Hello,

We sell first aircraft to hobby beginners of 14 and over, who fly in sports halls and on calm evenings outdoors. We need a small radio-controlled foam glider that climbs under power and glides by itself when the throttle is closed. We expect to sell 200,000 a year.

Packed whole, it must fit 200 × 210 × 60 mm. We are aiming for 10.5 g ready to fly and will not accept more than 14 g. It should glide at 6 m/s or less, because beginners will hit walls. The tail must stay on when pulled at its root with 5 N, and a jammed propeller must not burn anything out.

It has to work with our two-channel 2.4 GHz handset, for throttle and steering, out to 100 m in the open. Power is 1.8 W from one 3.7 V lithium cell, held at full throttle for 0.16 hours. The cell is charged on our existing charger, which has a two-pole connector of 1.25 mm pitch. The user must be able to take the cell out without tools.

The aircraft without handset and charger should cost us no more than US$4 from the factory. The maker is a toy moulder with its own electronics line. Its moulds open in one straight pull, without side cores. Free foam edges must be at least 3 mm thick, and plastic plates at least 0.55 mm, tapered edges aside. Assembly is by hand, with no time for adjusting each aircraft.

Could you send us a design?

Regards,
Purchasing, beginner aircraft

# The design

**What 14 g and a wall ask for**

I design for about 12 g. At 4.7 m/s the aircraft carries ½ × 0.012 × 4.7² = 0.13 J into a wall. If the nose gives 7 mm, everything inside slows at 4.7² / (2 × 0.007) = 1,580 m/s², and a 2.5 g cell pushes forward with 4 N, one of 3.2 g with 5 N. In a tight turn I allow three times the weight, 0.35 N of lift. These cases, the 5 N tail pull and a stalled motor set the sizes.

**1. Steer with two motors, not with servos**

With two channels, the alternative is one motor and a rudder servo of about 1.7 g. Even with a whole motor and propeller saved, that gives 12 + 1.7 − 0.8 = 12.9 g, further from the aim. It also adds a hinge and a linkage, which the US$4 aim does not favour. Two motors do both jobs: their sum sets the climb, and their difference yaws the aircraft. With one stopped, the other gives 2.9 gf × 29 mm = 0.8 mN·m of yaw. The wing's 13° of dihedral turns that into bank. A gyro on the board evens out differences between the motors.

**2. Propellers behind the wing, paid for in the nose**

Propellers at the leading edge would bring the balance about 7 mm forward and save ballast, but a chair leg or hand that misses the nose would meet the blades first. I put them behind the trailing edge. The shafts are 58 mm apart, so the 30 mm discs clear the body by over 7 mm.

The price is a steel ball of 7 mm, 1.4 g, in the nose. Without it the balance is at an estimated 53% of the chord, close to neutral; with it, at 42%. A nose lengthened to the 200 mm limit would move the cell 20 mm forward and gain 2.5 × 20 / 10.6 = 4.7 mm of the 6.5 mm needed. Using the ball's room as well might just suffice, but would leave no slack in the packing length. With the 3.2 g cell that the run time needs, this has to be decided afresh: about 39 mm ahead of the balance, its extra 0.7 g gains 0.7 × 39 / 11.3 = 2.4 mm, and a nose 15 mm longer gains 3.2 × 15 / 11.3 = 4.2 mm. That might do without the ball, at 195 mm.

**3. Direct drive is enough**

Each motor is a coreless 4 × 12 mm unit with a 0.7 mm shaft.

- Propeller: needs 0.12 mN·m at 31,500 rpm. At 0.24 A the motor gives 60 / (2π × 15,500) N·m/A × 0.24 A = 0.15 mN·m before friction, and stalled 0.3 mN·m.
- Thrust: an estimated 2.9 gf a side in flight, 5.8 gf in all, against 3 gf of drag.
- Climb: (5.8 − 3) / 12 × 4.7 = 1.1 m/s.
- Bearings: the motor's own two plain bushes; the front one also takes the thrust.
- Structure: the can pushes forward against the closed end of a foam pocket, so the glue carries only torque and weight.

A gearbox would turn a larger propeller, but adds gears, shafts and bearings on each side for thrust that is not needed.

**4. Foam at 40 g/L, without a spar**

The four foam pieces have about 90 cm³. At 40 g/L they weigh 3.6 g; at 60 g/L they would weigh 5.4 g and bring the aircraft to 13.8 g, with no slack. I choose expanded polypropylene because it springs back after a knock. Cut sheet needs cheaper tools, but slots, pockets and lead grooves would then be hand work on 200,000 aircraft.

The wing spans 190 mm with a 59.6 mm root chord, and is 3.0 to 3.8 mm thick, measured square to its skin. In the turn, 0.18 N acts about 40 mm out: 7 N·mm over a section modulus of 60 × 3.7² / 6 = 137 mm³ gives 0.05 MPa. The foam bears several times that. With 1.04 dm² and a lift coefficient of 0.84, the glide speed works out at 4.7 m/s.

**5. Trim moulded in**

There is no time to adjust each aircraft, so a wedge-shaped pad sets the tailplane 2.5° leading edge up. An estimate shows a flat one trimming close to the stall. For fine trim the user bends two rear tabs by up to 10°. Each has a crease 0.8 mm deep, which leaves a web of 2.2 mm.

**6. A tail that snaps on**

Barbs in bare foam would tear out. A polypropylene clip passes up through tailplane and boom, and hooks over a hard ABS bar under the fin. The bar spreads the pull over about 31 mm² of foam: 5 / 31 = 0.16 MPa. It is 2.7 mm wide because the fin's tab shares its pocket: with a bar of 2.5 mm the tab would be 2.8 mm thick, 0.2 mm less than the moulder can fill, and with this one it is 3 mm. The boom is over 9 mm wide there, which leaves about 3 mm of foam on each side of the pocket, but the boom's rounded top thins this to just over 2 mm at the mouth. A key under the boom holds the tailplane square. The clip's foot is also the tail skid.

**7. A belly bay that opens with a fingernail**

An ABS frame, 61.7 × 8.2 mm, holds the upright board, a bulkhead between cell and ball, and the lid's sill. The polypropylene lid hooks in at the front and latches with a hairpin spring at the rear.

A battery socket soldered to the board would load its glue at each unplugging. This one hangs on its own leads, comes out with the cell and is parted between the fingers.

**8. Board, bought parts and leads**

- Board: two-layer FR4, 0.8 mm, with radio, controller and gyro.
- Switch: rated 50 mA, so it only drives the gate of a transistor that carries the 0.5 A.
- Jam cut-out: if a motor is driven for 0.3 s at under half its due speed, both stop until the throttle is closed.
- Cell: 80 mAh, protected, 22 × 11 × 5.5 mm.
- Motor leads: four, 0.5 mm across, in grooves under the wing, then to two plugs below the ridge.
- Aerial: 30 mm of wire, about a quarter wave, lying aft and clear of the cell's foil.

**Making**

- Fuselage, wing, tailplane, fin: steam-moulded beads. Slots and pockets open along the pull. Each trim tab needs its own fill gun, since beads jam at the crease.
- Clip and lid: injection-moulded polypropylene, pulled sideways so that the barbs need no side cores.
- Bay frame and keeper bar: injection-moulded ABS.
- Propellers: injection-moulded PA6, one of each hand, with blades mostly 0.55 mm thick, the maker's least.
- Board: etched, placed and reflowed.

**Assembly and service**

1. Solder switch, sockets, aerial and battery leads to the board; test it and glue it into the frame.
2. Glue motors and leads into the wing.
3. Push the ball into the nose and glue the frame in behind it.
4. Hold the wing over its saddle, connect both motor plugs, and glue it down.
5. Glue in the keeper, then the fin over it.
6. Press on the tailplane and push the clip up until it catches.
7. Press on the propellers, supporting the motors.
8. Join cell and socket outside the bay, push them in and shut the lid.

The cell comes out by hand. A motor can be unplugged only by cutting the wing's glue.

**Check against the brief**

- Packing size: met, 180 × 190 × under 50 mm.
- Mass: the 10.5 g aim is missed by about 1.5 g, nearly all of it the ball. The 14 g limit is met at about 12 g, if the foam keeps its density. The larger cell called for below makes it about 12.7 g with the ball, or about 11.5 g if 15 mm more nose, some 0.2 g of foam, can replace the ball: can you accept either in place of 10.5 g?
- Power: met, 2 × 0.24 A × 3.7 V = 1.8 W for the motors; the board takes 0.1 W more.
- Full throttle for 0.16 h: just missed on paper. 80 mAh / 505 mA = 0.158 h, and nothing is left for an ageing cell. With a fifth of its capacity lost to age, the cell must start with 0.16 h × 505 mA / 0.8 = 101 mAh, to be measured at that current, since ratings are taken at a slower drain; that adds about 0.7 g and needs a larger bay and a fresh balance sum.
- Climb, hands-off glide and 6 m/s: to be tested; 4.7 m/s calculated.
- Tail pull of 5 N at the root: to be tested. The clip joint is estimated to hold 10 N; if the wing is held, 5 N also bends the boom, with about 0.3 MPa at the saddle if the pull is up or down. Sideways it is 5 N × 51 mm / 500 mm³ = 0.5 MPa, about all that this foam bears, so the boom must be made wider there. A pull at the tip has far more leverage and is not covered.
- Jammed propeller: to be tested.
- Handset and 100 m: to be tested, once the board's radio speaks your handset's protocol: can you send it to us?
- Charger connector: met in poles and pitch; the fit of its housing is to be tested on the charger.
- Removal without tools: met by the layout; the latch's force of about 3.5 N is to be tested.
- Mould limits: partly missed. Outer foam edges and the fin's tab, at 3 mm, and blades of 0.55 mm are right at the limit, but the foam lips beside the motors and at the mouth of the fin's pocket taper thinner; their filling is to be tested. The foam round the motors and the boom's top beside the fin must grow until their lips reach 3 mm too; that shape has to be worked out and may cost some drag.
- US$4: not costed; parts, moulding and hand work have to be priced before release. Steering without servos, direct drive, moulded-in slots and the absence of screws serve it.

Weak spots, of which I accept all but the battery connector:

- Balance depends on foam density, so the four foam pieces must be weighed: 3.2 to 4.0 g a set.
- The battery connector is rated for only 30 matings and 1 A; two jammed motors draw 1.1 A for 0.3 s. Worn contacts can run hot beside a lithium cell, and its plug is mated twice per charge, in the aircraft and on the charger. A 1.25 mm pair has to be found that fits your charger and, tested after all the matings in the cell's life, stays cool at full throttle and through a jam.
- The clip's barbs have no release ramp, so the tailplane is not made to come off again.

The model that follows still has the 80 mAh cell, the thin foam lips beside the motors and the fin's pocket, the narrow boom and the 30-mating connector. I will not release it for tooling until all four are changed, the ball is decided, the cost is known and you have answered on the mass and the handset.

design.py (build123d, millimetres) builds the pieces and their assembly, and ends with product, the parts list, where each made piece names the folder of its shop programs. Its other words: bodies: what moves as one, the first standing still; joins: how the copies of a body hold; joints: a tree, each at 0 in the pose drawn; after: joints that move first; holds_by: the pair that keeps a setting, or hand, or load; lifted: off the floor for this move; flexible: thin and springy; cables: drawn only; order: each copy with the way it comes from, and how far; show: about six seconds of the product at work; comes_out: pulls right out; limbs: a latch, tab or flap that bends as part of its piece; yearly: how many are made in a year; spec: the ratings, loads, sizes and flows of such a product; turn: leaves its place by turning; drives: what moves each axis; balances: it walks, flies, swims or balances. Part 1 of 2:

FILE: design.py
"""Twin-pusher foam glider: two channels, steered by the difference of its propellers' thrust. Nose toward +x, left wing toward +y."""

import functools
import math
from bisect import bisect
from itertools import accumulate

from build123d import *


LENGTH, SPAN, HEIGHT = 180, 190, 50
DRAFT = 1.5
GLUE = 0.05
FOAM_DENSITY = 40  # g/L as moulded, on which weight and balance depend
REST_PITCH = 1.5  # nose down, as it lies on its belly and its tail skid

# Fuselage. Rows: x, half width, belly, spine, fullness above and below the widest line.
HULL_ROWS = [
    (3, 2.2, 4.6, 15.6, 3.5, 4),
    (6, 3, 4.4, 16.2, 4, 4),
    (25, 4.7, 4.2, 18.1, 6, 5),
    (50, 5.2, 4.2, 20.8, 5, 4.5),
    (86, 6.4, 3.9, 26.3, 4.6, 5),
    (105, 7.2, 3.1, 32, 4.6, 6),
    (122, 7.8, 2.2, 34.8, 4.6, 7),
    (135, 7.9, 2.4, 34.2, 4.4, 7),
    (147, 7.9, 3.7, 32.2, 3.8, 7),
    (160, 7.6, 6.3, 28.4, 3.2, 7),
    (169, 7.1, 8.7, 24.3, 2.8, 6),
    (175, 5.8, 10.6, 20.7, 2.5, 3.2),
    (178.6, 3.8, 12.4, 17.8, 2.2, 2.3),
    (LENGTH, 0.7, 14.5, 15.5, 2, 2),
]
WAIST_TAIL, WAIST_NOSE = 10, 15  # height of the widest line, on which the mould parts
SADDLE = (86, 146.6)  # seams between fuselage and wing
NOSE_SEAM = (0.4, 0.3)  # width and depth of the seam along the nose's spine
SLOT_X, SLOT_FLOOR, SLOT_W = (89, 113.5), 15.2, 4.2  # takes the wing's tenon and the aerial
WELL_X, WELL_FLOOR, WELL_W = (117.8, 131.2), 19.5, 6.2  # through it the motors' sockets reach up to the saddle

# Wing. Aerofoil on the centre plane: x, top, thickness.
AEROFOIL = [(80, 21.6, 3.1), (92, 24.4, 3.3), (104, 27.2, 3.7), (115, 29.6, 3.9), (126, 30.8, 3.9), (137, 29.1, 3.7), (149, 24.6, 3.3)]
DIHEDRAL, SWEEP = 13, 2.4
WING_TE, WING_LE = 86.6, 146.2
TIP_START = (62, 80)  # where leading and trailing edge begin to curve
TIP_X, TIP_FRONT, TIP_REAR = 106, (19.5, 20), (10, 12)  # the outermost point, and the handles of the curves that meet there
WING_EDGE = 1.3  # the trailing edge is 3 thick, the least that fills
ROOT_BLEND = (1.9, 3)  # how far the blend runs up the ridge and out along the wing
TENON_X, TENON_BOTTOM = (89, 102), 18.5
LEAD_X, LEAD_BEND, GROOVE_W, GROOVE_DEPTH = 106, 4, 1.6, 1.1  # the motor leads' groove in the underside
CHANNEL_X, CHANNEL_W, CHANNEL_DEPTH = (104, 130), 7, 2.7  # under the ridge, for the leads' free ends and their plugs

# Drives. Nacelle rows: x, half width, below and above the wing's middle surface
MOTOR_AT, THRUST_LINE = (86.2, 29, 26.8), 4
MOTOR_D, MOTOR_L, SHAFT_D, SHAFT_OUT = 4, 12, 0.7, 4.4  # coreless motor 4 x 12
NACELLE_ROWS = [(85.2, 3.7, 2.5, 2.8), (86.4, 4.4, 3.1, 3.3), (91, 4.6, 3.9, 2.5), (98, 4.5, 4.8, 1.4), (106, 3.5, 4, 0.8), (114, 1.8, 1.2, 0.6)]
PROP_D, PROP_OUT, PROP_POSE = 30, 4.5, 26
HUB_D, HUB_L, HUB_DOME = 2.8, 2.2, 0.9
STEM_D, STEM_END = 2.1, 3.6  # 0.7 of wall round the bore
BORE_D, BORE_FLATS, BORE_DEPTH = SHAFT_D + 0.04, SHAFT_D - 0.05, 3.7  # three flats crush on the shaft, which spares the hub
# Blade rows: radius, chord, thickness, camber, angle. The section is an arched plate of nylon, 0.55 thick for the shop's least wall
BLADE_ROWS = [(0.7, 1.6, 0.85, 0, 33), (3, 2.3, 0.6, 0.08, 32), (6, 3.2, 0.55, 0.2, 27), (9.5, 3.7, 0.55, 0.25, 21), (12, 3.4, 0.55, 0.22, 17),
              (14, 2.5, 0.55, 0.12, 14), (14.8, 1.4, 0.45, 0.04, 13), (PROP_D / 2, 0.7, 0.35, 0, 13)]
BLADE_EDGE = 0.2  # thickness of the trailing edge

# Tail
TAIL_X, TAIL_SPAN, TAIL_TAPER = (4.2, 49.8), 104, 1
TAIL_Z, TAIL_T, TAIL_EDGE = 1.2, 3, 1.3  # TAIL_Z: the underside at the leading edge
TAIL_INCIDENCE = 2.5  # leading edge up, set by the wedge of the pad, so that it glides in trim as moulded
TAIL_CORNERS = (9, 19)
PAD_W, PAD_TOP_W, PAD_Z = 16, 10, 4.9
KEY_X, KEY_W, KEY_H, KEY_GRIP = (8, 20), 3.6, 2.2, 0.2  # under the boom, tight in the pad
TRIM_X, TRIM_Y, TRIM_RANGE = 19, 8.9, 10  # the trim tabs lie behind and outside these lines
CREASE_W, CREASE_DEPTH, CREASE_SLOPE = 2.6, 0.8, 60  # in the underside, so that a tab bends there and keeps its set; the web is thicker than a bead
SLIT_W = (1.2, 0.3)  # below and above: a hairline at the foot of the pad frees each tab's inner end
FIN_ROOT = ((3.4, 15.2), (46.2, 19.9))
FIN_CURVE = [(42.9, 24.2), (36.7, 31.5), (31, 36.9), (25.5, 40.6), (19.7, 42.7), (12, 44), (3, 44.5)]
FIN_CORNER, FIN_CORNER_R = (-0.2, 44.5), 2.4
FIN_T, FIN_EDGE = (3.7, 3), 1.3  # thickness at the root and at the top
FIN_TAB_X, FIN_TAB_BOTTOM = (30, 40), 15.75
CLIP_X, CLIP_FOOT, CLIP_BITE = 35, (22, 5, 1.2), 0.2  # snap piece, whose foot presses the tailplane against the boom
PRONG_GAP, PRONG_T, PRONG_W, BARB, BARB_H = 14, 1.4, 2.3, 0.8, 2  # its two prongs hook with square barbs over the keeper's ends
KEEPER_Z, KEEPER_W, KEEPER_T = 14.4, 2.7, 1.3  # a hard bar in the boom under the fin, which spreads the barbs' pull over the foam; its width makes the fin's tab 3 thick
PEG_D, PEG_L = 1.6, 2  # under the keeper: centres it between the prongs, and lets it in only with its lead-ins down

# Belly bay, in its own frame: u along the belly, w up from the frame's underside
BAY_AT, BAY_TILT = (112, 0, 2.7), 6.7  # both ends are flush with the belly; between them the foam stands proud and takes the landing
FRAME_L, FRAME_W, FRAME_H, FRAME_R = 61.7, 8.2, 2.8, 1.6
FLOOR, WALL, FRAME_DRAFT = 1.1, 1, 0.6
OPENING = (14.8, 55.2)
BRIDGE_U, CHEEK_H = (20.4, 21.8), 1.2  # carries the board's front leg, and stops the lid upward and aft
LID_T, LID_PLAY, LID_SWING, LID_AWAY = 1, 0.2, 14, 50
STOP_TOP = 2.4  # the lid's rib, which butts on the bridge
TROUGH, TROUGH_FLOOR, TROUGH_DEPTH = (25.7, 31.4), (26.9, 29.4), 1  # the lid's room for the cell's leads; the plug stands on its rear edge
TONGUE_L, TONGUE_W = 2.2, 3.6
LATCH_T, LATCH_GAP, LATCH_H, LATCH_W, LATCH_BARB, LATCH_TAB, LATCH_SWING = 1.3, 1.4, 7.3, 5.6, 0.7, 1.4, 10.5  # 3.5 N on the tab free the barb
CELL, CELL_U, CELL_W, CELL_GRIP, PULL_TAB = (22, 5.5, 11), 31.5, 1.8, 0.7, (14, 4, 0.12)
BALL_D, BALL_AT, BALL_GRIP, POST_D = 7, (58.6, 6.4), 0.2, 1.6  # nose weight, which brings the balance to 42% of the chord
BULKHEAD_U, BULKHEAD_W, GUSSET_U = (53.8, 55.05), (2.6, 12.8), 57.6  # covers the cell's whole end; two gussets brace it beside the nose weight
BOARD_T, BOARD_Y, BOARD_U, BOARD_TOP = 0.8, 1.3, (1.2, 24.2), 17
BOARD_NOTCH, BOARD_TAB = (13.6, 20.2, 7.8), (8.9, 20.7, 21.1)
SWITCH_AT, SWITCH_TRAVEL, SWITCH_PEGS = (7.4, 3.45), 1.5, 3  # slide switch MSK12C02 with the long knob
SWITCH_BODY, KNOB = (6.7, 2.6, 1.4), (1.3, 2.5, 0.7)
# The cell's connector, PicoBlade 1.25 wire to wire. Its socket hangs on a lead and comes out of the bay with the cell. Sizes: thick, wide, long.
SOCKET_AT, SOCKET_PITCH, SOCKET_BODY, SOCKET_GRIP = (26.5, 1.85), 1.25, (3.4, 4.25, 9.5), 0.15
PLUG_BODY, PLUG_OUT = (2.2, 3.2, 4), 0.8
SUPPLY_PADS, SUPPLY_LOOP_W, CELL_OUT = ((21.35, 5.4), (23.05, 4.2)), 13.8, 24
# The motors' connectors, JST SH 1.0, right and left, with their mouths up
MOTOR_SOCKETS_U, MOTOR_MOUTH_W, MOTOR_PITCH = (11.9, 17.7), 20.35, 1
MOTOR_SOCKET, MOTOR_PLUG, MOTOR_PLUG_OUT, MOTOR_PLUG_GRIP = (2.9, 4, 4.25), (1.9, 3, 5), 2, 0.03
LED_AT = (10.6, 2.3)
AERIAL_AT, AERIAL_L, WIRE_HOLE = (5.4, 15.6), 30, 0.6
LEAD_D, CELL_LEAD_D = 0.5, 0.55

INNER_W = FRAME_W - 2 * WALL
LATCH_U, LATCH_R = OPENING[0] + 2 * LID_PLAY, LATCH_GAP / 2 + LATCH_T
ON_TOP = (Align.CENTER, Align.CENTER, Align.MIN)
SKID_X = CLIP_X + CLIP_FOOT[0] / 2 - 0.4
REST = Location((SKID_X, 0, 0), (0, REST_PITCH, 0)) * Location((-SKID_X, 0, 0))
AIRFRAME = Location()
BAY = Location(BAY_AT, (0, -BAY_TILT, 0))
BALL = BAY * Location((BALL_AT[0], 0, BALL_AT[1]))
BOARD = BAY * Location((0, BOARD_Y, 0), (90, 0, 0))
SOCKET = BAY * Location((SOCKET_AT[0], 0, SOCKET_AT[1]))
MOTOR_SOCKETS = [BAY * Location((u, BOARD_Y - BOARD_T - MOTOR_SOCKET[0] / 2, MOTOR_MOUTH_W), (180, 0, 90)) for u in MOTOR_SOCKETS_U]
TAIL = Location((TAIL_X[1], 0, TAIL_Z), (0, -TAIL_INCIDENCE, 0)) * Location((-TAIL_X[1], 0, 0))


def tan(degrees):
    return math.tan(math.radians(degrees))


def waist(x):
    return WAIST_TAIL + (WAIST_NOSE - WAIST_TAIL) * x / LENGTH


def motor_place(side):
    """Origin on the can's face, z aft along the shaft, x up. side: 1 left, -1 right."""
    x, y, z = MOTOR_AT
    return Plane((x, side * y, z), x_dir=(-tan(THRUST_LINE), 0, 1), z_dir=(-1, 0, -tan(THRUST_LINE))).location


def section(x, half, z0, z1, above, below, mid):
    """Outline across x, widest at mid, from which both halves lean in by the draft. Fullness 2 is an ellipse, 6 nearly square."""
    edges, spans = [], 18
    for high, power in ((z1 - mid, above), (z0 - mid, below)):
        lean = min(tan(DRAFT) * abs(high), 0.6 * half)
        turns = [k * math.pi / 400 for k in range(401)]
        rise = [abs(math.sin(t)) ** (2 / power) if 0 < k < 400 else 0 for k, t in enumerate(turns)]
        fine = [Vector(x, (half - lean * r) * math.copysign(abs(math.cos(t)) ** (2 / power), math.cos(t)), mid + high * r) for t, r in zip(turns, rise)]
        run = [0, *accumulate((b - a).length for a, b in zip(fine, fine[1:]))]
        spots = [(bisect(run, s := run[-1] * k / spans) - 1, s) for k in range(1, spans)]
        points = [fine[0], *(fine[i] + (fine[i + 1] - fine[i]) * ((s - run[i]) / (run[i + 1] - run[i])) for i, s in spots), fine[-1]]
        ways = [Vector(0, -lean, way * high).normalized() * (run[-1] / spans) for way in (1, -1)]
        edges.append(Edge.make_spline(points, ways, parameters=list(range(spans + 1)), scale=False))
    return Wire(edges)


def faired(rows, count):
    """More rows, closer toward the front, on curves that pass through the given ones and never overshoot them."""
    steps = [math.hypot(b[0] - a[0], max(abs(v - u) for u, v in zip(a[1:4], b[1:4]))) for a, b in zip(rows, rows[1:])]
    rates = [[(v - u) / h for u, v in zip(a, b)] for a, b, h in zip(rows, rows[1:], steps)]
    slopes = [rates[0], *([2 * p * q / (p + q) if p * q > 0 else 0 for p, q in zip(a, b)] for a, b in zip(rates, rates[1:])), rates[-1]]
    out = []
    for i in range(count):
        s, k = sum(steps) * math.sin(1.4 * i / (count - 1)) / math.sin(1.4), 0
        while k < len(steps) - 1 and s > steps[k]:
            s, k = s - steps[k], k + 1
        t, h = s / steps[k], steps[k]
        out.append([(1 + 2 * t) * (1 - t) ** 2 * a + t * (1 - t) ** 2 * h * p + t * t * (3 - 2 * t) * b + t * t * (t - 1) * h * q
                    for a, b, p, q in zip(rows[k], rows[k + 1], slopes[k], slopes[k + 1])])
    return out


@functools.cache
def hull():
    """The body from tail to nose, which fuselage and wing share."""
    return Solid.make_loft([section(*row, waist(row[0])) for row in faired(HULL_ROWS, 40)])


def skin_line(depth, lift=0):
    """The aerofoil's top (depth 0), middle (0.5) or underside (1), as (x, z)."""
    return [(x, top - depth * t + lift) for x, top, t in AEROFOIL]


def skin_z(x, y, depth):
    line = Edge.make_spline([Vector(*p) for p in skin_line(depth)])
    return line.find_intersection_points(Axis((x, 0, 0), (0, 1, 0)))[0].Y + abs(y) * tan(DIHEDRAL)


def wing_side(depth, lift=0, to=70, reach=SPAN / 2 + 20):
    """All between a surface of both wing panels and the height `to` on the centre plane."""
    with BuildPart() as part:
        with BuildSketch(Plane.XZ):
            with BuildLine():
                line = Spline(skin_line(depth, lift))
                Polyline(line @ 0, ((line @ 0).X, to), ((line @ 1).X, to), line @ 1)
            make_face()
        extrude(amount=reach, dir=(0, 1, tan(DIHEDRAL)))
        mirror(about=Plane.XZ)
    return part.part


def between_seams(lean):
    """The wing's share of the body's length. lean: degrees by which its ends open upward."""
    low, high = 19, 40
    spread = (high - low) * tan(lean)
    with BuildPart() as part:
        with BuildSketch(Plane.XZ):
            Polygon((SADDLE[0], low), (SADDLE[1], low), (SADDLE[1] + spread, high), (SADDLE[0] - spread, high), align=None)
        extrude(amount=12, both=True)
    return part.part


def drafted(x, width, z, height, radius=0.8):
    """A slot or tenon from x[0] to x[1], of that width at z, opening by the draft over height (downward if negative)."""
    with BuildPart() as part:
        with BuildSketch(Plane.XY.offset(z)):
            with Locations((sum(x) / 2, 0)):
                RectangleRounded(x[1] - x[0], width, radius)
        extrude(amount=height, taper=-DRAFT)
    return part.part


def bay_outline(length, width, rear, front):
    """A rectangle about its middle, with one radius at its rear corners and another at its front ones."""
    with BuildSketch(mode=Mode.PRIVATE) as outline:
        Rectangle(length, width)
        fillet(outline.vertices().group_by(Axis.X)[0], rear)
        fillet(outline.vertices().group_by(Axis.X)[-1], front)
    return outline.sketch


def well(mouth, ceiling, front=0.6):
    """A pocket in the bay's frame between two outlines (u from, u to, width, w)."""
    with BuildPart() as part:
        for u0, u1, width, w in (mouth, ceiling):
            with BuildSketch(Plane(((u0 + u1) / 2, 0, w), x_dir=(1, 0, 0), z_dir=(0, 0, 1))):
                add(bay_outline(u1 - u0, width, 0.6, front))
        loft(ruled=True)
    return BAY * part.part


def ball_well():
    r, deep = (BALL_D - BALL_GRIP) / 2, BALL_D
    with BuildPart() as part:
        with BuildSketch(Plane.XZ):
            with BuildLine():
                Polyline((0, r), (0, -deep), (r + deep * tan(DRAFT), -deep), (r, 0))
                RadiusArc((0, r), (r, 0), r + 0.1)
            make_face()
        revolve(axis=Axis.Z)
    return Pos(BALL.position) * part.part


@functools.cache
def belly_cores():
    """What the lower mould half cores out: the frame's seat, the rooms of board, socket, leads, cell, bulkhead and nose weight, and the prongs' slots."""
    lean, below = tan(BAY_TILT + DRAFT), -6
    seat = well((-GLUE - lean * (FRAME_H - below), FRAME_L + GLUE, FRAME_W + 0.45, below), (-GLUE, FRAME_L + GLUE, FRAME_W + GLUE, FRAME_H), FRAME_W / 2 - 0.2)
    top = BOARD_TOP + GLUE  # the board's shoulders bear on this ceiling
    board_room = well((0.4, BOARD_U[1] + 0.4, INNER_W + 0.9, 1), (0.4 + lean * (top - 1), BOARD_U[1] + 0.3, INNER_W + 0.3, top))
    rear, grip, neck = BOARD_U[1] - 3, SOCKET_BODY[1] - SOCKET_GRIP, SOCKET_AT[1] + SOCKET_BODY[2] / 2  # a funnel, and above it walls that pinch the socket
    socket_room = [well((rear, CELL_U + 1, INNER_W + 0.1, 1), (rear + 1, CELL_U, grip, neck)), well((rear, CELL_U, grip + 0.1, 1), (rear + 1, CELL_U - 3.5, grip - 0.3, top))]
    lead_room = well((rear + 3, CELL_U + 1, grip + 0.05, 1), (rear + 5, CELL_U + 0.5, grip - 0.3, CELL_W + CELL[2] - 2))
    top, rear = CELL_W + CELL[2] + 0.3, CELL_U - 0.4
    cell_room = well((rear - lean * (top - 1), OPENING[1] + TONGUE_L, INNER_W + 0.1, 1), (rear, BULKHEAD_U[0] + 0.7, CELL[1] - CELL_GRIP, top))
    (u0, u1), top = BULKHEAD_U, BULKHEAD_W[1] + 0.1
    bulkhead_room = well((u0 - 0.2 - lean * (top - 1), GUSSET_U + 0.7, FRAME_W + 0.1, 1), (u0 - 0.2, u1 + 0.1, FRAME_W - 0.3, top))
    prongs = [drafted(x, PRONG_W + 0.1, KEEPER_Z + 0.01, -KEEPER_Z, 0.2) for x in prong_slots(BARB + 0.1)]
    return [seat, board_room, *socket_room, lead_room, cell_room, bulkhead_room, ball_well(), *prongs]


@functools.cache
def spine_cores():
    """What the upper mould half cores out: the wing's slot, the well of the motors' sockets, the pocket for keeper, barbs and the fin's tab, and the peg's hole."""
    rear, front = prong_slots(BARB + 0.2)
    return [drafted(SLOT_X, SLOT_W, SLOT_FLOOR, 20), drafted(WELL_X, WELL_W, WELL_FLOOR, 15), drafted((rear[0], front[1]), KEEPER_W + GLUE, KEEPER_Z, 10, 0.2),
            Pos(CLIP_X, 0, KEEPER_Z) * keeper_peg(PEG_D + GLUE, PEG_L + 0.3)]


def keeper_peg(d, length):
    """The peg or its hole, hanging from z = 0."""
    with BuildPart() as part:
        with BuildSketch():
            Circle(d / 2)
        extrude(amount=-length, taper=DRAFT)
    return part.part


def prong_slots(spread):
    """From and to along x. The barbs pass freely, and the prongs have room to spread."""
    inner, outer = PRONG_GAP / 2 - BARB - 0.05, PRONG_GAP / 2 + PRONG_T + spread
    return [(CLIP_X - outer, CLIP_X - inner), (CLIP_X + inner, CLIP_X + outer)]


@functools.cache
def make_fuselage():
    (x0, z0), (x1, z1) = FIN_ROOT
    with BuildPart() as part:
        add(hull())
        add(between_seams(1) & wing_side(1, reach=14), mode=Mode.SUBTRACT)
        with BuildSketch(Plane.XZ):  # flats for fin and tailplane
            Polygon((0, z0 - x0 * (z1 - z0) / (x1 - x0)), (x1 + 0.2, z1), (x1 + 3, z1 + 3), (0, z1 + 3), align=None)
            Polygon((0, 0), (TAIL_X[1] + 5, 0), (TAIL_X[1] + 0.2, PAD_Z), (0, PAD_Z), align=None)
        extrude(amount=8, both=True, mode=Mode.SUBTRACT)
        add(drafted(KEY_X, KEY_W, PAD_Z - KEY_H, KEY_H + 0.5))
        with BuildSketch(Plane.XZ):  # the nose's seam
            with BuildLine():
                spine = Spline([(x, top - NOSE_SEAM[1]) for x, _, _, top, *_ in faired(HULL_ROWS, 40) if SADDLE[1] - 8 < x < LENGTH - 1])
                Polyline(spine @ 0, ((spine @ 0).X, HEIGHT), (LENGTH, HEIGHT), (LENGTH, (spine @ 1).Y), spine @ 1)
            make_face()
        extrude(amount=NOSE_SEAM[0] / 2, both=True, mode=Mode.SUBTRACT)
        for core in belly_cores() + spine_cores():
            add(core, mode=Mode.SUBTRACT)
    return part.part


def lead_way(offset=0):
    """The left groove's line in plan: forward from the motor, round a bend, in to the centre. offset: toward the outside of the bend."""
    y, r = MOTOR_AT[1], LEAD_BEND + offset
    cx, cy = LEAD_X - LEAD_BEND, y - LEAD_BEND
    return [(MOTOR_AT[0] + MOTOR_L - 1, y + offset), (cx, y + offset), (cx + r * math.sqrt(0.5), cy + r * math.sqrt(0.5)), (cx + r, cy), (cx + r, 0)]


@functools.cache
def motor_pocket(side):
    """Open below and aft; the can stops on its front wall."""
    r, deep = MOTOR_D / 2 + 0.02, 7
    with BuildPart() as part:
        with BuildSketch(Plane.XY.offset(-MOTOR_L - GLUE)):
            with BuildLine():
                ThreePointArc((0, -r), (r, 0), (0, r))
                Polyline((0, r), (-deep, r + deep * tan(DRAFT)), (-deep, -r - deep * tan(DRAFT)), (0, -r))
            make_face()
        extrude(amount=MOTOR_L + 2)
    return motor_place(side) * part.part


@functools.cache
def lead_grooves():
    with BuildPart() as part:
        with BuildSketch(Plane.XY.offset(15)):
            with BuildLine():
                for offset in (-GROOVE_W / 2, GROOVE_W / 2):
                    start, a, b, c, end = lead_way(offset)
                    Line(start, a)
                    ThreePointArc(a, b, c)
                    Line(c, end)
                for k in (0, -1):
                    Line(lead_way(-GROOVE_W / 2)[k], lead_way(GROOVE_W / 2)[k])
            make_face()
            mirror(about=Plane.XZ)
        extrude(amount=30)
        add(wing_side(1, GROOVE_DEPTH, reach=40), mode=Mode.SUBTRACT)
    return part.part


@functools.cache
def lead_channel():
    with BuildPart() as part:
        with BuildSketch(Plane.XY.offset(15)):
            with Locations((sum(CHANNEL_X) / 2, 0)):
                RectangleRounded(CHANNEL_X[1] - CHANNEL_X[0], CHANNEL_W, 1.5)
        extrude(amount=30)
        add(wing_side(1, CHANNEL_DEPTH, reach=14), mode=Mode.SUBTRACT)
    return part.part


def root_blend():
    """The hollow between ridge and left panel. Its edges lie just under both skins, and its ends fade into them."""
    (up, out), sunk, sections = ROOT_BLEND, 0.08, []
    rows = [row for row in faired(HULL_ROWS, 80) if WING_TE + 1 < row[0] < WING_LE - 1]
    for k, (x, *row) in enumerate(rows):
        back, centre = section(x, *row, waist(x)).edges().sort_by(Axis.Z)[-1], skin_z(x, 0, 0)
        along = back.param_at_point(back.find_intersection_points(Axis((x, 0, centre), (0, 1, tan(DIHEDRAL)))).sort_by(Axis.Y)[-1]) * back.length
        corner, high = (back @ (s / back.length) for s in (along, along + up))
        fade = 0.35 * max(0, 2 - min(k, len(rows) - 1 - k)) ** 2 / 4
        high, low = high - Vector(0, sunk + fade, sunk + fade), corner + Vector(0, out, out * tan(DIHEDRAL) - sunk - 2 * fade)
        inside = corner - Vector(0, 1.5, 1.5)
        sections.append(Wire([Edge.make_bezier(high, corner - Vector(0, fade, 2 * fade), low), Edge.make_line(low, inside), Edge.make_line(inside, high)]))
    return Solid.make_loft(sections)


@functools.cache
def make_wing():
    le_y, te_y = TIP_START
    y = MOTOR_AT[1]
    with BuildPart() as part:
        with BuildSketch(Plane.XZ):
            with BuildLine():
                top, under = Spline(skin_line(0)), Spline(skin_line(1))
                Line(top @ 0, under @ 0)
                Line(top @ 1, under @ 1)
            make_face()
        extrude(amount=SPAN, dir=(0, 1, tan(DIHEDRAL)))
        with BuildSketch():
            with BuildLine():
                leading = Line((WING_LE, 0), (WING_LE - le_y * tan(SWEEP), le_y))
                trailing = Line((WING_TE, 0), (WING_TE - te_y * tan(SWEEP), te_y))
                for edge, (out, along), toward in ((leading, TIP_FRONT, 1), (trailing, TIP_REAR, -1)):
                    Bezier(edge @ 1, edge @ 1 + (edge % 1) * out, (TIP_X + toward * along, SPAN / 2), (TIP_X, SPAN / 2))
                Line(leading @ 0, trailing @ 0)
            make_face()
        extrude(amount=HEIGHT + 10, mode=Mode.INTERSECT)
        fillet([e for skin in part.faces().sort_by(SortBy.AREA)[-2:] for e in skin.edges() if e.center().Y > 1], WING_EDGE)
        rows = [(x, half, (mid := skin_z(x, y, 0.5)) - below, mid + above, 2, 2.4, mid) for x, half, below, above in NACELLE_ROWS]
        add(Pos(0, y, 0) * Solid.make_loft([section(*row) for row in faired(rows, 24)]))
        add(motor_pocket(1), mode=Mode.SUBTRACT)
        mirror(about=Plane.XZ)
        add(hull() & (between_seams(-1) & wing_side(0.5, -0.3, reach=14)))  # the ridge that carries the body's line over the wing
        blend = root_blend()
        add([blend, blend.mirror(Plane.XZ)])
        width = SLOT_W + 2 * (TENON_BOTTOM - SLOT_FLOOR) * tan(DRAFT) - GLUE
        add(drafted(TENON_X, width, TENON_BOTTOM, 12) - wing_side(0.7, reach=14))
        add(lead_grooves(), mode=Mode.SUBTRACT)
        add(lead_channel(), mode=Mode.SUBTRACT)
    return part.part


def tab_cuts():
    """Both tabs' creases and slits."""
    with BuildPart() as part:
        with BuildSketch(Plane.XZ.offset(-TRIM_Y)):
            with Locations((TRIM_X, -0.1)):
                Trapezoid(CREASE_W, CREASE_DEPTH + 0.1, CREASE_SLOPE, align=(Align.CENTER, Align.MIN))
        extrude(amount=-TAIL_SPAN / 2)
        with BuildSketch(Plane.YZ):
            (below, above), top = SLIT_W, TAIL_T + 0.1
            Polygon((TRIM_Y - below / 2, -0.1), (TRIM_Y + below / 2, -0.1), (TRIM_Y + above / 2, top), (TRIM_Y - above / 2, top), align=None)
        extrude(amount=TRIM_X + CREASE_W / 2)
        mirror(about=Plane.XZ)
    return TAIL * part.part


@functools.cache
def make_tailplane():
    (x0, x1), half, underside = TAIL_X, TAIL_SPAN / 2, Plane(TAIL)
    with BuildPart() as part:
        with BuildSketch(underside) as plan:
            Polygon((x0, -half + TAIL_TAPER), (x1, -half - TAIL_TAPER / 2), (x1, half + TAIL_TAPER / 2), (x0, half - TAIL_TAPER), align=None)
            fillet(plan.vertices().group_by(Axis.X)[0], TAIL_CORNERS[0])
            fillet(plan.vertices().group_by(Axis.X)[-1], TAIL_CORNERS[1])
        extrude(amount=TAIL_T)
        fillet([e for skin in part.faces().sort_by(SortBy.AREA)[-2:] for e in skin.edges()], TAIL_EDGE)
        for plane, width, inset in ((underside.offset(TAIL_T - 0.8), PAD_W + 3, 0.25), (Plane.XY.offset(PAD_Z), PAD_TOP_W, 0.7)):  # raised pad under the boom
            with BuildSketch(plane):
                with Locations(((x0 + x1) / 2, 0)):
                    RectangleRounded(x1 - x0 - 2 * inset, width, 2)
        loft(ruled=True)
        add(drafted(KEY_X, KEY_W - KEY_GRIP, PAD_Z - KEY_H - 0.1, KEY_H + 0.5), mode=Mode.SUBTRACT)
        for core in tailplane_cores():
            add(core, mode=Mode.SUBTRACT)
    return part.part


def tailplane_cores():
    """The recess for the clip's foot, the prongs' slots, and the cuts round the trim tabs."""
    length, width, thick = CLIP_FOOT
    recess = drafted((CLIP_X - length / 2 - 0.1, CLIP_X + length / 2 + 0.1), width + 0.2, thick - CLIP_BITE, -3, 0.2)
    return [recess, *(drafted(x, PRONG_W + 0.6, PAD_Z + 0.5, -PAD_Z - 1, 0.2) for x in prong_slots(0.1)), *tab_cuts().solids()]


@functools.cache
def make_fin():
    rear, front = FIN_ROOT
    with BuildPart() as part:
        with BuildSketch(Plane.XZ) as outline:
            with BuildLine():
                Spline(front, *FIN_CURVE, FIN_CORNER)
                Polyline(FIN_CORNER, rear, front)
            make_face()
            fillet(outline.vertices().sort_by(Axis.X)[0], FIN_CORNER_R)
        extrude(amount=FIN_T[0], both=True)
        with BuildSketch(Plane.YZ):
            low, high = rear[1] - 1, FIN_CORNER[1] + 1
            Polygon((-FIN_T[0] / 2, low), (FIN_T[0] / 2, low), (FIN_T[1] / 2, high), (-FIN_T[1] / 2, high), align=None)
        extrude(amount=LENGTH, both=True, mode=Mode.INTERSECT)
        root = part.faces().sort_by(Axis.Z)[0]
        sides = part.faces().sort_by(SortBy.AREA)[-2:]
        fillet([e for side in sides for e in side.edges() if e not in root.edges()], FIN_EDGE)
        with BuildSketch(Plane.XZ):
            x0, x1 = FIN_TAB_X
            Polygon((x0 + 0.4, FIN_TAB_BOTTOM), (x1 - 0.4, FIN_TAB_BOTTOM), (x1, front[1] + 0.5), (x0, front[1] + 0.5), align=None)
        extrude(amount=KEEPER_W / 2 + 0.15, both=True)
        chamfer(part.faces().filter_by(Plane.XY).sort_by(Axis.Z)[0].edges(), 0.4)
    return part.part


@functools.cache
def make_tail_clip():
    length, width, thick = CLIP_FOOT
    inner, outer, hook = PRONG_GAP / 2, PRONG_GAP / 2 + PRONG_T, KEEPER_Z + KEEPER_T
    with BuildPart() as part:
        with BuildSketch(Plane.XZ):
            Polygon((inner, thick), (outer, thick), (outer, hook + BARB_H), (inner + 0.2, hook + BARB_H), (inner - BARB, hook + 0.4),
                    (inner - BARB, hook), (inner, hook), align=None)
            mirror(about=Plane.YZ)
        extrude(amount=width / 2, both=True)
        with BuildSketch(Plane.YZ):  # the prongs taper as their slots do
            Trapezoid(PRONG_W + 2 * hook * tan(DRAFT), hook + BARB_H + 1, 90 - DRAFT, align=(Align.CENTER, Align.MIN))
        extrude(amount=length, both=True, mode=Mode.INTERSECT)
        with BuildSketch(Plane.XZ):  # the foot is the tail skid
            Polygon((-length / 2 + 0.4, 0), (length / 2 - 0.4, 0), (length / 2, 0.4), (length / 2, thick), (-length / 2, thick), (-length / 2, 0.4), align=None)
        extrude(amount=width / 2, both=True)
    return part.part


@functools.cache
def make_tail_keeper():
    with BuildPart() as part:
        Box(PRONG_GAP - 0.1, KEEPER_W, KEEPER_T, align=ON_TOP)
        chamfer(part.edges().group_by(Axis.Z)[0].filter_by(Axis.Y), 0.5)  # lead-in for the barbs
        add(keeper_peg(PEG_D, PEG_L))
        chamfer(part.faces().sort_by(Axis.Z)[0].edges(), 0.3)
    return part.part


def blade_point(radius, chord, camber, angle, back, aft=0):
    """On the camber line, from the leading edge (back 0) to the trailing edge (back 1), or so far aft of it. The blade leads toward +y and the motor."""
    cos = math.cos(math.radians(angle))
    y = (0.5 - back) * chord * cos
    return Vector(radius, y, -y * tan(angle) + (aft - 4 * camber * back * (1 - back)) / cos)


def blade_section(radius, chord, thickness, camber, angle):
    """A round nose, an even plate, and a rear half that runs out to a fine trailing edge."""
    steps = [k / 6 for k in range(-6, 7)]
    points = [blade_point(radius, chord, camber, angle, q * q, math.tanh(3.5 * q) / 2 * (thickness - (thickness - BLADE_EDGE) * q ** 10)) for q in steps]
    return Wire([Edge.make_spline(points, parameters=steps), Edge.make_line(points[-1], points[0])])


@functools.cache
def make_right_propeller():
    """z runs aft along the shaft, about which it turns right-handed."""
    with BuildPart() as part:
        with BuildSketch(Plane.XZ):
            with BuildLine():
                Polyline((HUB_D / 2, HUB_L / 2), (HUB_D / 2, -HUB_L / 2), (STEM_D / 2, -HUB_L / 2 - 0.4), (STEM_D / 2, -STEM_END), (BORE_D / 2 + 0.15, -STEM_END),
                         (BORE_D / 2, -STEM_END + 0.3), (BORE_D / 2, BORE_DEPTH - STEM_END), (0, BORE_DEPTH - STEM_END), (0, HUB_L / 2 + HUB_DOME))
                TangentArc((0, HUB_L / 2 + HUB_DOME), (HUB_D / 2, HUB_L / 2), tangent=(1, 0))
            make_face()
        revolve(axis=Axis.Z)
        with BuildSketch(Plane.XY.offset(0.5 - STEM_END)):
            Circle(BORE_D / 2 + 0.1)
            RegularPolygon(BORE_FLATS / 2, 3, major_radius=False, mode=Mode.SUBTRACT)
        extrude(amount=BORE_DEPTH)
        with PolarLocations(0, 2):
            add(Solid.make_loft([blade_section(*row) for row in faired(BLADE_ROWS, 24)]))
    return part.part


@functools.cache
def make_left_propeller():
    with BuildPart() as part:
        add(mirror(make_right_propeller(), about=Plane.XZ, mode=Mode.PRIVATE))
    return part.part


def bulkhead():
    """A wall across the frame, arched over the lid's tongue, with a gusset on each side wall. The lid shuts against its feet."""
    (u0, u1), (low, high) = BULKHEAD_U, BULKHEAD_W
    lean, outer, arch = (high - FRAME_H) * tan(FRAME_DRAFT), FRAME_W / 2 - 0.05, TONGUE_W / 2 + 0.5
    with BuildPart() as part:
        with BuildSketch(Plane.XZ):
            Polygon((u0, LID_T + GLUE), (u1, LID_T + GLUE), (u1, low), (GUSSET_U, low), (u1 - lean, high), (u0 + lean + 0.3, high), (u0 + lean, high - 0.3), align=None)
        extrude(amount=outer, both=True)
        with BuildSketch(Plane.YZ) as front:
            Polygon((0, low), (arch, low), (arch, LID_T), (outer, LID_T), (outer, FRAME_H), (outer - 2 * lean, high + 0.1), (0, high + 0.1), align=None)
            mirror(about=Plane.YZ)
            fillet(front.vertices().group_by(Axis.Y)[-1], 1)
        extrude(amount=FRAME_L, mode=Mode.INTERSECT)
        with BuildSketch(Plane.XY.offset(low)):  # room for the nose weight
            with Locations((u1, 0)):
                RectangleRounded(BALL_D, INNER_W - 0.3, 0.4, align=(Align.MIN, Align.CENTER))
        extrude(amount=high, taper=-FRAME_DRAFT, mode=Mode.SUBTRACT)
    return part.part


@functools.cache
def make_bay_frame():
    rear, front = OPENING
    knob_y = BOARD_Y - BOARD_T - SWITCH_BODY[2] / 2
    with BuildPart() as part:
        with BuildSketch():
            with Locations((FRAME_L / 2, 0)):
                add(bay_outline(FRAME_L, FRAME_W, FRAME_R, FRAME_W / 2 - 0.2))
        extrude(amount=FRAME_H, taper=FRAME_DRAFT)
        with BuildSketch(Plane.XY.offset(FLOOR)):
            with Locations((FRAME_L / 2, 0)):
                add(bay_outline(FRAME_L - 2 * WALL, INNER_W, 0.5, INNER_W / 2 - 0.2))
        extrude(amount=FRAME_H, taper=-FRAME_DRAFT, mode=Mode.SUBTRACT)
        with BuildSketch():  # the lid's opening, the switch's slot and the lamp's window
            with Locations(((rear + front) / 2, 0)):
                RectangleRounded(front - rear, INNER_W, 0.3)
            with Locations((SWITCH_AT[0], knob_y - 0.3)):
                RectangleRounded(KNOB[0] + SWITCH_TRAVEL + 1, 1.9, 0.4)
            with Locations((LED_AT[0], BOARD_Y + 1)):
                Circle(0.6)
        extrude(amount=FLOOR, mode=Mode.SUBTRACT)
        with BuildSketch(Plane.XY.offset(FLOOR)):  # guides of the board, joined to the walls
            for u0, u1 in ((WALL / 2, WALL + 1.3), (rear - 3.1, rear - 2)):
                with Locations(((u0 + u1) / 2, 0)):
                    Rectangle(u1 - u0, INNER_W + WALL)
            with Locations((WALL, BOARD_Y - BOARD_T / 2)):
                Rectangle(rear, BOARD_T + 0.2, align=(Align.MIN, Align.CENTER), mode=Mode.SUBTRACT)
        extrude(amount=FRAME_H - FLOOR)
        with BuildSketch(Plane.YZ.offset(BRIDGE_U[0])):  # the bridge, with a cheek on each side of the board
            with Locations((0, LID_T + GLUE)):
                Rectangle(INNER_W + WALL, FRAME_H - LID_T - GLUE, align=(Align.CENTER, Align.MIN))
            with Locations((BOARD_Y - BOARD_T / 2, FRAME_H)):
                Rectangle(BOARD_T + 0.2 + 2 * WALL, CHEEK_H, align=(Align.CENTER, Align.MIN))
                Rectangle(BOARD_T + 0.2, CHEEK_H, align=(Align.CENTER, Align.MIN), mode=Mode.SUBTRACT)
        extrude(amount=BRIDGE_U[1] - BRIDGE_U[0])
        add(bulkhead())
        with BuildSketch(Plane.XY.offset(FLOOR)):  # holds the nose weight up in its well
            with Locations((BALL_AT[0], 0)):
                Circle(POST_D / 2)
        extrude(amount=BALL_AT[1] - BALL_D / 2 - FLOOR, taper=3)
    return part.part


@functools.cache
def make_battery_lid():
    """Its tongue goes over the frame's front sill; the rear end swings up until the hairpin's barb catches. A rib ahead of the bridge keeps it from sliding aft."""
    root, sill, over = LATCH_U + 2 * LATCH_R - LATCH_T / 2, OPENING[1], FLOOR + LID_PLAY
    stop, (t0, t1), (f0, f1), bevel = BRIDGE_U[1] + LID_PLAY, TROUGH, TROUGH_FLOOR, LID_T / 2
    with BuildPart() as part:
        with BuildSketch(Plane.XZ):
            Polygon((root, LID_T), (root, 0), (t0 - 2 * bevel, 0), (f0 - bevel, -TROUGH_DEPTH - LID_T), (f1 + bevel, -TROUGH_DEPTH - LID_T), (t1 + bevel, 0),
                    (sill - 0.4, 0), (sill - LID_PLAY, LID_T), (t1, LID_T), (f1, -TROUGH_DEPTH), (f0, -TROUGH_DEPTH), (t0, LID_T),
                    (stop + LID_T, LID_T), (stop + LID_T, STOP_TOP), (stop + 0.3, STOP_TOP), (stop, STOP_TOP - 0.4), (stop, LID_T), align=None)
        extrude(amount=INNER_W / 2 - LID_PLAY, taper=0.6)
        mirror(about=Plane.XZ)
        with BuildSketch(Plane.XZ):
            back, neck, tip = sill - 1.3, sill - LID_PLAY / 2, sill + TONGUE_L
            Polygon((back, LID_T / 2), (neck - 0.3, LID_T / 2), (neck, LID_T), (neck, over), (tip - 0.3, over), (tip, over + 0.3), (tip, over + LID_T), (back, over + LID_T), align=None)
        extrude(amount=TONGUE_W / 2, both=True)
        with BuildSketch(Plane.XZ):  # hairpin spring with its barb, and a tab for the fingernail
            with Locations((LATCH_U + LATCH_R, LATCH_H - LATCH_R)):
                Circle(LATCH_R)
                Rectangle(2 * LATCH_R, LATCH_H - LATCH_R, align=(Align.CENTER, Align.MAX))
                Circle(LATCH_GAP / 2, mode=Mode.SUBTRACT)
                Rectangle(LATCH_GAP, LATCH_H, align=(Align.CENTER, Align.MAX), mode=Mode.SUBTRACT)
            barb, pad, leg = OPENING[0] - LATCH_BARB, OPENING[0] + LID_PLAY / 2, LATCH_U + LATCH_T
            Polygon((LATCH_U, over + 2.4), (barb, over + 0.55), (barb, over + 0.2), (pad, over), (pad, 0), (LATCH_U, -LATCH_TAB), (leg, -LATCH_TAB), (leg, over), align=None)
        extrude(amount=LATCH_W / 2, both=True)
    return part.part


def board_outline():
    """Its rear foot stands on the frame's floor and its front leg on the bridge; the tab between its shoulders carries the motors' sockets."""
    (u0, u1), (n0, n1, n_top), (t0, t1, t_top) = BOARD_U, BOARD_NOTCH, BOARD_TAB
    return [(u0, FLOOR), (n0, FLOOR), (n0, n_top), (n1, n_top), (n1, FRAME_H), (u1, FRAME_H), (u1, BOARD_TOP), (t1, BOARD_TOP), (t1, t_top), (t0, t_top), (t0, BOARD_TOP),
            (u0 + (BOARD_TOP - FRAME_H) * tan(BAY_TILT + DRAFT), BOARD_TOP), (u0, FRAME_H)]


def switch_pegs():
    return [(SWITCH_AT[0] + side * SWITCH_PEGS / 2, SWITCH_AT[1] - 0.33) for side in (-1, 1)]


@functools.cache
def make_receiver_board():
    with BuildPart() as part:
        with BuildSketch() as outline:
            Polygon(*board_outline(), align=None)
            fillet(outline.vertices(), 0.6)
            for places, d in (([AERIAL_AT, *SUPPLY_PADS], WIRE_HOLE), (switch_pegs(), 0.9)):
                with Locations(*places):
                    Circle(d / 2, mode=Mode.SUBTRACT)
        extrude(amount=BOARD_T)
    return part.part


def make_switch_body():
    length, deep, high = SWITCH_BODY
    with BuildPart() as part:
        with Locations((0, 1 - deep / 2, 0)):
            Box(length, deep, high, align=ON_TOP)
        with Locations(*[(u - SWITCH_AT[0], w - SWITCH_AT[1], -0.5) for u, w in switch_pegs()]):
            Cylinder(0.4, 0.5, align=ON_TOP)
        with Locations((0, 1 - deep / 2, high / 2)):
            Box(3 + SWITCH_TRAVEL, 1.5, KNOB[2] + 0.1, mode=Mode.SUBTRACT)
        with Locations((0, 1 - deep, high / 2)):
            Box(KNOB[0] + SWITCH_TRAVEL + 0.2, 1.5, KNOB[2] + 0.1, mode=Mode.SUBTRACT)
    return part.part


def make_switch_knob():
    _, deep, high = SWITCH_BODY
    with BuildPart() as part:
        with Locations((SWITCH_TRAVEL / 2, 1 - deep / 2, high / 2)):
            Box(3, 1.4, KNOB[2])
            Box(KNOB[0], deep / 2 + KNOB[1], KNOB[2], align=(Align.CENTER, Align.MAX, Align.CENTER))
    return part.part


def plug_nose(size, out, play=0):
    """A plug's body with its key. The socket's mouth is at z = 0, and the plug enters toward +z."""
    thick, wide, long = size
    with BuildPart() as part:
        with BuildSketch(Plane.XY.offset(-out)):
            Rectangle(thick + play, wide + play)
            with Locations((thick / 2, 0)):
                Rectangle(0.5 + play, 0.8 + play)
        extrude(amount=long)
    return part.part


def make_battery_socket():
    with BuildPart() as part:
        Box(*SOCKET_BODY, align=ON_TOP)
        add(plug_nose(PLUG_BODY, PLUG_OUT, 0.02), mode=Mode.SUBTRACT)
    return part.part


def make_battery_plug():
    with BuildPart() as part:
        add(plug_nose(PLUG_BODY, PLUG_OUT))
        with Locations((0, 0, -PLUG_OUT)):
            Box(PLUG_BODY[0] + 0.4, SOCKET_BODY[1], PLUG_OUT - 0.1, align=ON_TOP)
    return part.part


def make_motor_socket():
    with BuildPart() as part:
        Box(*MOTOR_SOCKET, align=ON_TOP)
        add(plug_nose(MOTOR_PLUG, MOTOR_PLUG_OUT, -MOTOR_PLUG_GRIP), mode=Mode.SUBTRACT)
    return part.part


def make_motor_plug():
    with BuildPart() as part:
        add(plug_nose(MOTOR_PLUG, MOTOR_PLUG_OUT))
        with Locations((0, 0, -MOTOR_PLUG_OUT)):
            Box(MOTOR_SOCKET[0] - 0.1, MOTOR_SOCKET[1], MOTOR_PLUG_OUT / 2, align=ON_TOP)
    return part.part


def make_battery():
    with BuildPart() as part:
        Box(*CELL, align=(Align.MIN, Align.CENTER, Align.MIN))
        fillet(part.edges(), 1)
        long, wide, thick = PULL_TAB
        with BuildSketch(Plane.XZ):  # the tape by which it is drawn out, folded under it
            Polygon((2, 0.1), (2, -3 * thick), (2 + long, -3 * thick), (2 + long, -2 * thick), (2 + thick, -2 * thick), (2 + thick, 0.1), align=None)
        extrude(amount=wide / 2, both=True)
    return part.part


def make_nose_weight():
    with BuildPart() as part:
        Sphere(BALL_D / 2)
    return part.part


def make_motor_case():
    with BuildPart() as part:
        Cylinder(MOTOR_D / 2, MOTOR_L, align=(Align.CENTER, Align.CENTER, Align.MAX))
        chamfer(part.edges().filter_by(GeomType.CIRCLE), 0.3)
        with Locations((0, 0, -MOTOR_L + 0.8)):  # plain bushes at both ends
            Cylinder(SHAFT_D / 2 + 0.02, MOTOR_L, align=ON_TOP, mode=Mode.SUBTRACT)
        with Locations((0, 0, -MOTOR_L + 2)):
            Cylinder(MOTOR_D / 2 - 0.25, MOTOR_L - 3.5, align=ON_TOP, mode=Mode.SUBTRACT)
    return part.part


def make_motor_rotor():
    with BuildPart() as part:
        with Locations((0, 0, -MOTOR_L + 1)):
            Cylinder(SHAFT_D / 2, MOTOR_L - 1 + SHAFT_OUT, align=ON_TOP)
        chamfer(part.edges().sort_by(Axis.Z)[-1], 0.1)
        with Locations((0, 0, -MOTOR_L + 2.05)):
            Cylinder(MOTOR_D / 2 - 0.35, MOTOR_L - 3.6, align=ON_TOP)
    return part.part


def at(place, *point):
    return [round(v, 3) for v in (REST * place * Pos(*point)).position]


def way(place, *direction):
    return [round(v, 4) for v in (REST * place * Pos(*direction)).position - (REST * place).position]


def motor_lead(side, pole):
    """From the motor's end cap along the groove, where it is glued; then 20 or more of free lead, forward through the channel and down into its plug."""
    offset, r = pole * LEAD_D * 0.6, 3.4 * LEAD_D
    *_, bend_out, (x, _) = lead_way(offset)
    in_groove = lambda px, py: Vector(px, side * py, skin_z(px, py, 1) + GROOVE_DEPTH / 2)
    along = lambda px, py, dx, dy: (at(AIRFRAME, *in_groove(px, py)), way(AIRFRAME, *(in_groove(px + dx / 10, py + dy / 10) - in_groove(px, py)).normalized()))
    plug, pin, lane = MOTOR_SOCKETS[side > 0], -pole * MOTOR_PITCH / 2, 2.2 + offset
    over = (plug * Pos(0, pin, -MOTOR_PLUG_OUT - r)).position + Vector(-r, side * r / 2, 0)
    stops = [(at(motor_place(side), 0, side * offset, -MOTOR_L), way(motor_place(side), 0, 0, -1)),
             along(*bend_out, 0, -1), along(x, lane + r, 0, -1), along(x + r, lane, 1, 0),
             (at(AIRFRAME, *over), way(BAY, 2, -side, 0)), (at(plug, 0, pin, -MOTOR_PLUG_OUT), way(plug, 0, 0, 1))]
    return [["airframe", *stop] for stop in stops]


def cell_lead(pole):
    """From the plug, in a loop through the lid's trough, up to the protection board in the cell's rear end."""
    r, (u, mouth), y = 3 * CELL_LEAD_D, SOCKET_AT, pole * SOCKET_PITCH / 2
    w, rise_u, top = mouth - PLUG_OUT, CELL_U - r, CELL_W + CELL[2] - 3
    stops = [((u, y, w), (0, 0, -1)), (((u + rise_u) / 2, y, w - r), (1, 0, 0)), ((rise_u, y, w), (0, 0, 1)), ((rise_u, y, top - r), (0, 0, 1)), ((CELL_U, y, top), (1, 0, 0))]
    return [["battery", at(BAY, *point), way(BAY, *direction)] for point, direction in stops]

def supply_lead(pole):
    """From its hole in the board, where a dot of glue takes the pull, up and over into the socket. The loop lets the socket hang 10 below the belly."""
    (u, w), face, r = SUPPLY_PADS[pole > 0], BOARD_Y - BOARD_T, 3.2 * CELL_LEAD_D
    rise, fall = Vector(u, face - r, SUPPLY_LOOP_W), Vector(SOCKET_AT[0], pole * SOCKET_PITCH / 2, SUPPLY_LOOP_W)
    crown = (rise + fall) / 2 + Vector(0, 0, (fall - rise).length / 2)
    stops = [("airframe", (u, face, w), (0, -1, 0)), ("airframe", (u, face - r, w + r), (0, 0, 1)), ("socket", rise, (0, 0, 1)), ("socket", crown, (fall - rise).normalized()),
             ("socket", fall, (0, 0, -1)), ("socket", (fall.X, fall.Y, SOCKET_AT[1] + SOCKET_BODY[2]), (0, 0, -1))]
    return [[body, at(BAY, *point), way(BAY, *direction)] for body, point, direction in stops]


def aerial():
    """A quarter wave of wire, aft along the floor of the fuselage's slot and across its end, clear of the cell's foil. Its far end is free."""
    (x, y, z), bend, floor = (BOARD * Pos(*AERIAL_AT, BOARD_T)).position, 3.4 * LEAD_D, SLOT_FLOOR + LEAD_D
    end = x - AERIAL_L + 2 * bend + BOARD_T
    stops = [((x, y, z), (0, -1, 0)), ((x - bend, y - bend, z - 0.6), (-1, 0, -0.4)), ((x - 9, y - bend, floor), (-1, 0, 0)),
             ((end + bend, y - bend, floor), (-1, 0, 0)), ((end, y, floor), (0, 1, 0)), ((end, y + 1, floor), (0, 1, 0))]
    return [["airframe", at(AIRFRAME, *point), way(AIRFRAME, *direction)] for point, direction in stops]


if __name__ == "__main__":
    motor_case, motor_rotor = make_motor_case(), make_motor_rotor()
    motor_socket, motor_plug = make_motor_socket(), make_motor_plug()
    on_shaft = Location((0, 0, PROP_OUT), (0, 0, PROP_POSE))
    assembly = Compound(children=[
        REST * make_fuselage(),  # Fuselage-1
        REST * make_wing(),  # Wing-1
        REST * make_tailplane(),  # Tailplane-1
        REST * make_fin(),  # Fin-1
        REST * Location((CLIP_X, 0, 0)) * make_tail_clip(),  # Tail clip-1
        REST * Location((CLIP_X, 0, KEEPER_Z)) * make_tail_keeper(),  # Tail keeper-1
        REST * motor_place(1) * motor_case,  # Motor case-1
        REST * motor_place(-1) * motor_case,  # Motor case-2
        REST * motor_place(1) * motor_rotor,  # Motor rotor-1
        REST * motor_place(-1) * motor_rotor,  # Motor rotor-2
        REST * motor_place(1) * on_shaft * make_left_propeller(),  # Left propeller-1
        REST * motor_place(-1) * on_shaft * make_right_propeller(),  # Right propeller-1
        REST * BAY * make_bay_frame(),  # Bay frame-1
        REST * BAY * make_battery_lid(),  # Battery lid-1
        REST * BOARD * make_receiver_board(),  # Receiver board-1
        REST * BOARD * Location((*SWITCH_AT, BOARD_T)) * make_switch_body(),  # Switch body-1
        REST * BOARD * Location((*SWITCH_AT, BOARD_T)) * make_switch_knob(),  # Switch knob-1
        *[REST * place * motor_socket for place in MOTOR_SOCKETS],  # Motor socket
        *[REST * place * motor_plug for place in MOTOR_SOCKETS],  # Motor plug
        REST * SOCKET * make_battery_socket(),  # Battery socket-1
        REST * SOCKET * make_battery_plug(),  # Battery plug-1
        REST * BAY * Location((CELL_U, 0, CELL_W)) * make_battery(),  # Battery-1
        REST * BALL * make_nose_weight(),  # Nose weight-1
    ])

UP, DOWN = way(BAY, 0, 0, 1), way(BAY, 0, 0, -1)
ABOVE, BELOW = way(AIRFRAME, 0, 0, 1), way(AIRFRAME, 0, 0, -1)
SILL_AT = at(BAY, OPENING[1], 0, FLOOR)
LID_OUT = way(BAY * Rot(0, -LID_SWING, 0), -1, 0, 0)
MOTOR = "coreless brushed motor 4 x 12, 3.7 V 0.9 W, 6 ohm, 15500 rpm/V, with leads and plug"
SWITCH = "slide switch MSK12C02 with 2.5 mm knob, 12 V 50 mA"
CELL_NAME = "LiPo cell 551122, 3.7 V 80 mAh 15C, with protection board, pull tab and 1.25 mm plug"
FOAM = {"material": "foam", "finish": "white plastic"}  # steam-moulded EPP beads of FOAM_DENSITY, at which the whole weighs 12 g

product = {
    "name": "Twin-pusher foam RC glider",
    "yearly": 200000,
    "balances": True,
    "pieces": {
        "Fuselage": {"folder": "fuselage", **FOAM},
        "Wing": {"folder": "wing", **FOAM},
        "Tailplane": {"folder": "tailplane", **FOAM},
        "Fin": {"folder": "fin", **FOAM, "finish": "#d6252b plastic"},
        "Tail clip": {"folder": "tail_clip", "material": "PP", "finish": "white plastic", "flexible": True},
        "Tail keeper": {"folder": "tail_keeper", "material": "ABS", "finish": "white plastic"},
        "Left propeller": {"folder": "left_propeller", "material": "PA6", "finish": "black plastic"},
        "Right propeller": {"folder": "right_propeller", "material": "PA6", "finish": "black plastic"},
        "Bay frame": {"folder": "bay_frame", "material": "ABS", "finish": "white plastic"},
        "Battery lid": {"folder": "battery_lid", "material": "PP", "finish": "white plastic"},
        "Receiver board": {"folder": "receiver_board", "material": "FR4", "finish": "green plastic"},
        "Motor case": {"bought": MOTOR, "finish": "steel", "grams": 0.55},
        "Motor rotor": {"bought": MOTOR, "finish": "steel", "grams": 0.15},
        "Switch body": {"bought": SWITCH, "finish": "steel", "grams": 0.07},
        "Switch knob": {"bought": SWITCH, "finish": "black plastic", "grams": 0.01},
        "Motor socket": {"bought": "connector JST SH SM02B-SRSS-TB, header with 2 tinned contacts, 1 mm, 1 A", "finish": "white plastic", "grams": 0.06},
        "Motor plug": {"bought": "connector JST SH SHR-02V-S-B, plug with 2 crimp terminals, 1 mm, 1 A", "finish": "white plastic", "grams": 0.03},
        "Battery socket": {"bought": "connector Molex PicoBlade 51047-0200, in-line socket with 2 crimp terminals and leads, 1.25 mm, 1 A", "finish": "white plastic", "grams": 0.09},
        "Battery plug": {"bought": "connector Molex PicoBlade 51021-0200, plug with 2 crimp terminals, 1.25 mm, 1 A", "finish": "white plastic", "grams": 0.05},
        "Battery": {"bought": CELL_NAME, "finish": "aluminium", "grams": 2.5},
        "Nose weight": {"bought": f"BALL {BALL_D}"},
    },
    "bodies": {
        "airframe": ["Fuselage-1"],
        "left drive": ["Motor rotor-1", "Left propeller-1"],
        "right drive": ["Motor rotor-2", "Right propeller-1"],
        "lid": ["Battery lid-1"],
        "knob": ["Switch knob-1"],
        "battery": ["Battery-1", "Battery plug-1"],  # the plug hangs on the cell's leads, and follows it out of the bay
        "socket": ["Battery socket-1"],
    },
    "joins": [  # the glue is contact cement for EPP, on primed faces; the nose weight is shut in between foam, post and bulkhead
        ["Wing-1", "Fuselage-1", "glue"],
        ["Fin-1", "Fuselage-1", "glue"],
        ["Tail keeper-1", "Fuselage-1", "glue"],
        ["Tail clip-1", "Tail keeper-1", "snap"],
        ["Tailplane-1", "Fuselage-1", "press"],
        ["Motor case-1", "Wing-1", "glue"],
        ["Motor case-2", "Wing-1", "glue"],
        ["Left propeller-1", "Motor rotor-1", "press"],
        ["Right propeller-1", "Motor rotor-2", "press"],
        ["Bay frame-1", "Fuselage-1", "glue"],
        ["Receiver board-1", "Bay frame-1", "glue"],
        ["Switch body-1", "Receiver board-1", "solder"],
        *[[f"Motor socket-{k}", "Receiver board-1", "solder"] for k in (1, 2)],
        *[[f"Motor plug-{k}", f"Motor socket-{k}", "press"] for k in (1, 2)],
    ],
    "joints": [
        {"name": "left propeller", "type": "hinge", "on": "airframe", "moves": "left drive", "at": at(motor_place(1), 0, 0, 0), "axis": way(motor_place(1), 0, 0, -1)},
        {"name": "right propeller", "type": "hinge", "on": "airframe", "moves": "right drive", "at": at(motor_place(-1), 0, 0, 0), "axis": way(motor_place(-1), 0, 0, 1)},
        {"name": "power switch", "type": "slide", "on": "airframe", "moves": "knob", "at": at(BOARD, *SWITCH_AT, BOARD_T), "axis": way(BAY, -1, 0, 0), "range": [0, SWITCH_TRAVEL],
         "holds_by": ["Switch knob-1", "Switch body-1"]},
        # The lid lies loose in the hand once it has swung down and its tongue is clear of the sill
        {"name": "lid", "type": "turn-slide", "on": "airframe", "moves": "lid", "at": SILL_AT, "axis": LID_OUT, "about": [0, -1, 0],
         "range": {"turn": [0, LID_SWING], "slide": [0, LID_AWAY]}, "after": {"latch": LATCH_SWING, "lid.turn": LID_SWING}, "lifted": True, "comes_out": True,
         "holds_by": ["Battery lid-1", "Bay frame-1"]},
        {"name": "battery", "type": "slide", "on": "airframe", "moves": "battery", "at": at(BAY, CELL_U, 0, CELL_W), "axis": DOWN, "range": [0, CELL_OUT],
         "after": {"latch": LATCH_SWING, "lid.turn": LID_SWING, "lid.slide": LID_AWAY}, "lifted": True, "comes_out": True, "holds_by": ["Battery-1", "Fuselage-1"]},
        # The socket comes out with the cell on its own lead, and is parted from the plug in the open, between the fingers
        {"name": "socket", "type": "slide", "on": "battery", "moves": "socket", "at": at(SOCKET, 0, 0, 0), "axis": UP, "range": [0, PLUG_BODY[2] + 1],
         "after": {"latch": LATCH_SWING, "lid.turn": LID_SWING, "lid.slide": LID_AWAY, "battery": CELL_OUT}, "lifted": True, "comes_out": True,
         "holds_by": ["Battery socket-1", "Battery plug-1"]},
    ],
    "limbs": [
        {"name": "latch", "of": "Battery lid-1", "box": [[LATCH_U - 2, -LATCH_W, -2 * LATCH_TAB], [LATCH_U + LATCH_R, LATCH_W, LATCH_H + 1]],
         "at": at(BAY, LATCH_U + LATCH_R, 0, LATCH_H - LATCH_T / 2), "axis": [0, -1, 0], "range": [0, LATCH_SWING]},
        # Fine trim only: a tab is bent past its crease's yield and keeps a set
        *[{"name": f"{name} tail trim", "of": "Tailplane-1", "box": [[0, min(span), -2], [TRIM_X, max(span), PAD_Z]], "lifted": True,
           "at": at(TAIL, TRIM_X, span[0], (TAIL_T + CREASE_DEPTH) / 2), "axis": [0, 1, 0], "range": [-TRIM_RANGE, TRIM_RANGE]}
          for name, span in (("left", (TRIM_Y, TAIL_SPAN)), ("right", (-TRIM_Y, -TAIL_SPAN)))],
    ],
    # Direct drive: 0.12 mN m at 31500 rpm and 0.24 A give 3.1 gf of thrust a side, 2.9 in flight; stalled on the cell, 0.3 mN m at 0.53 A.
    # As moulded it glides at 4.7 m/s with a lift coefficient of 0.84 and 3 gf of drag, flies level at 70% throttle, and climbs 1 m/s at full power.
    "drives": [{"joint": f"{side} propeller", "by": [f"Motor case-{k}", f"Motor rotor-{k}"], "rated": 0.00012, "peak": 0.0003, "speed": 189000}
               for k, side in ((1, "left"), (2, "right"))],
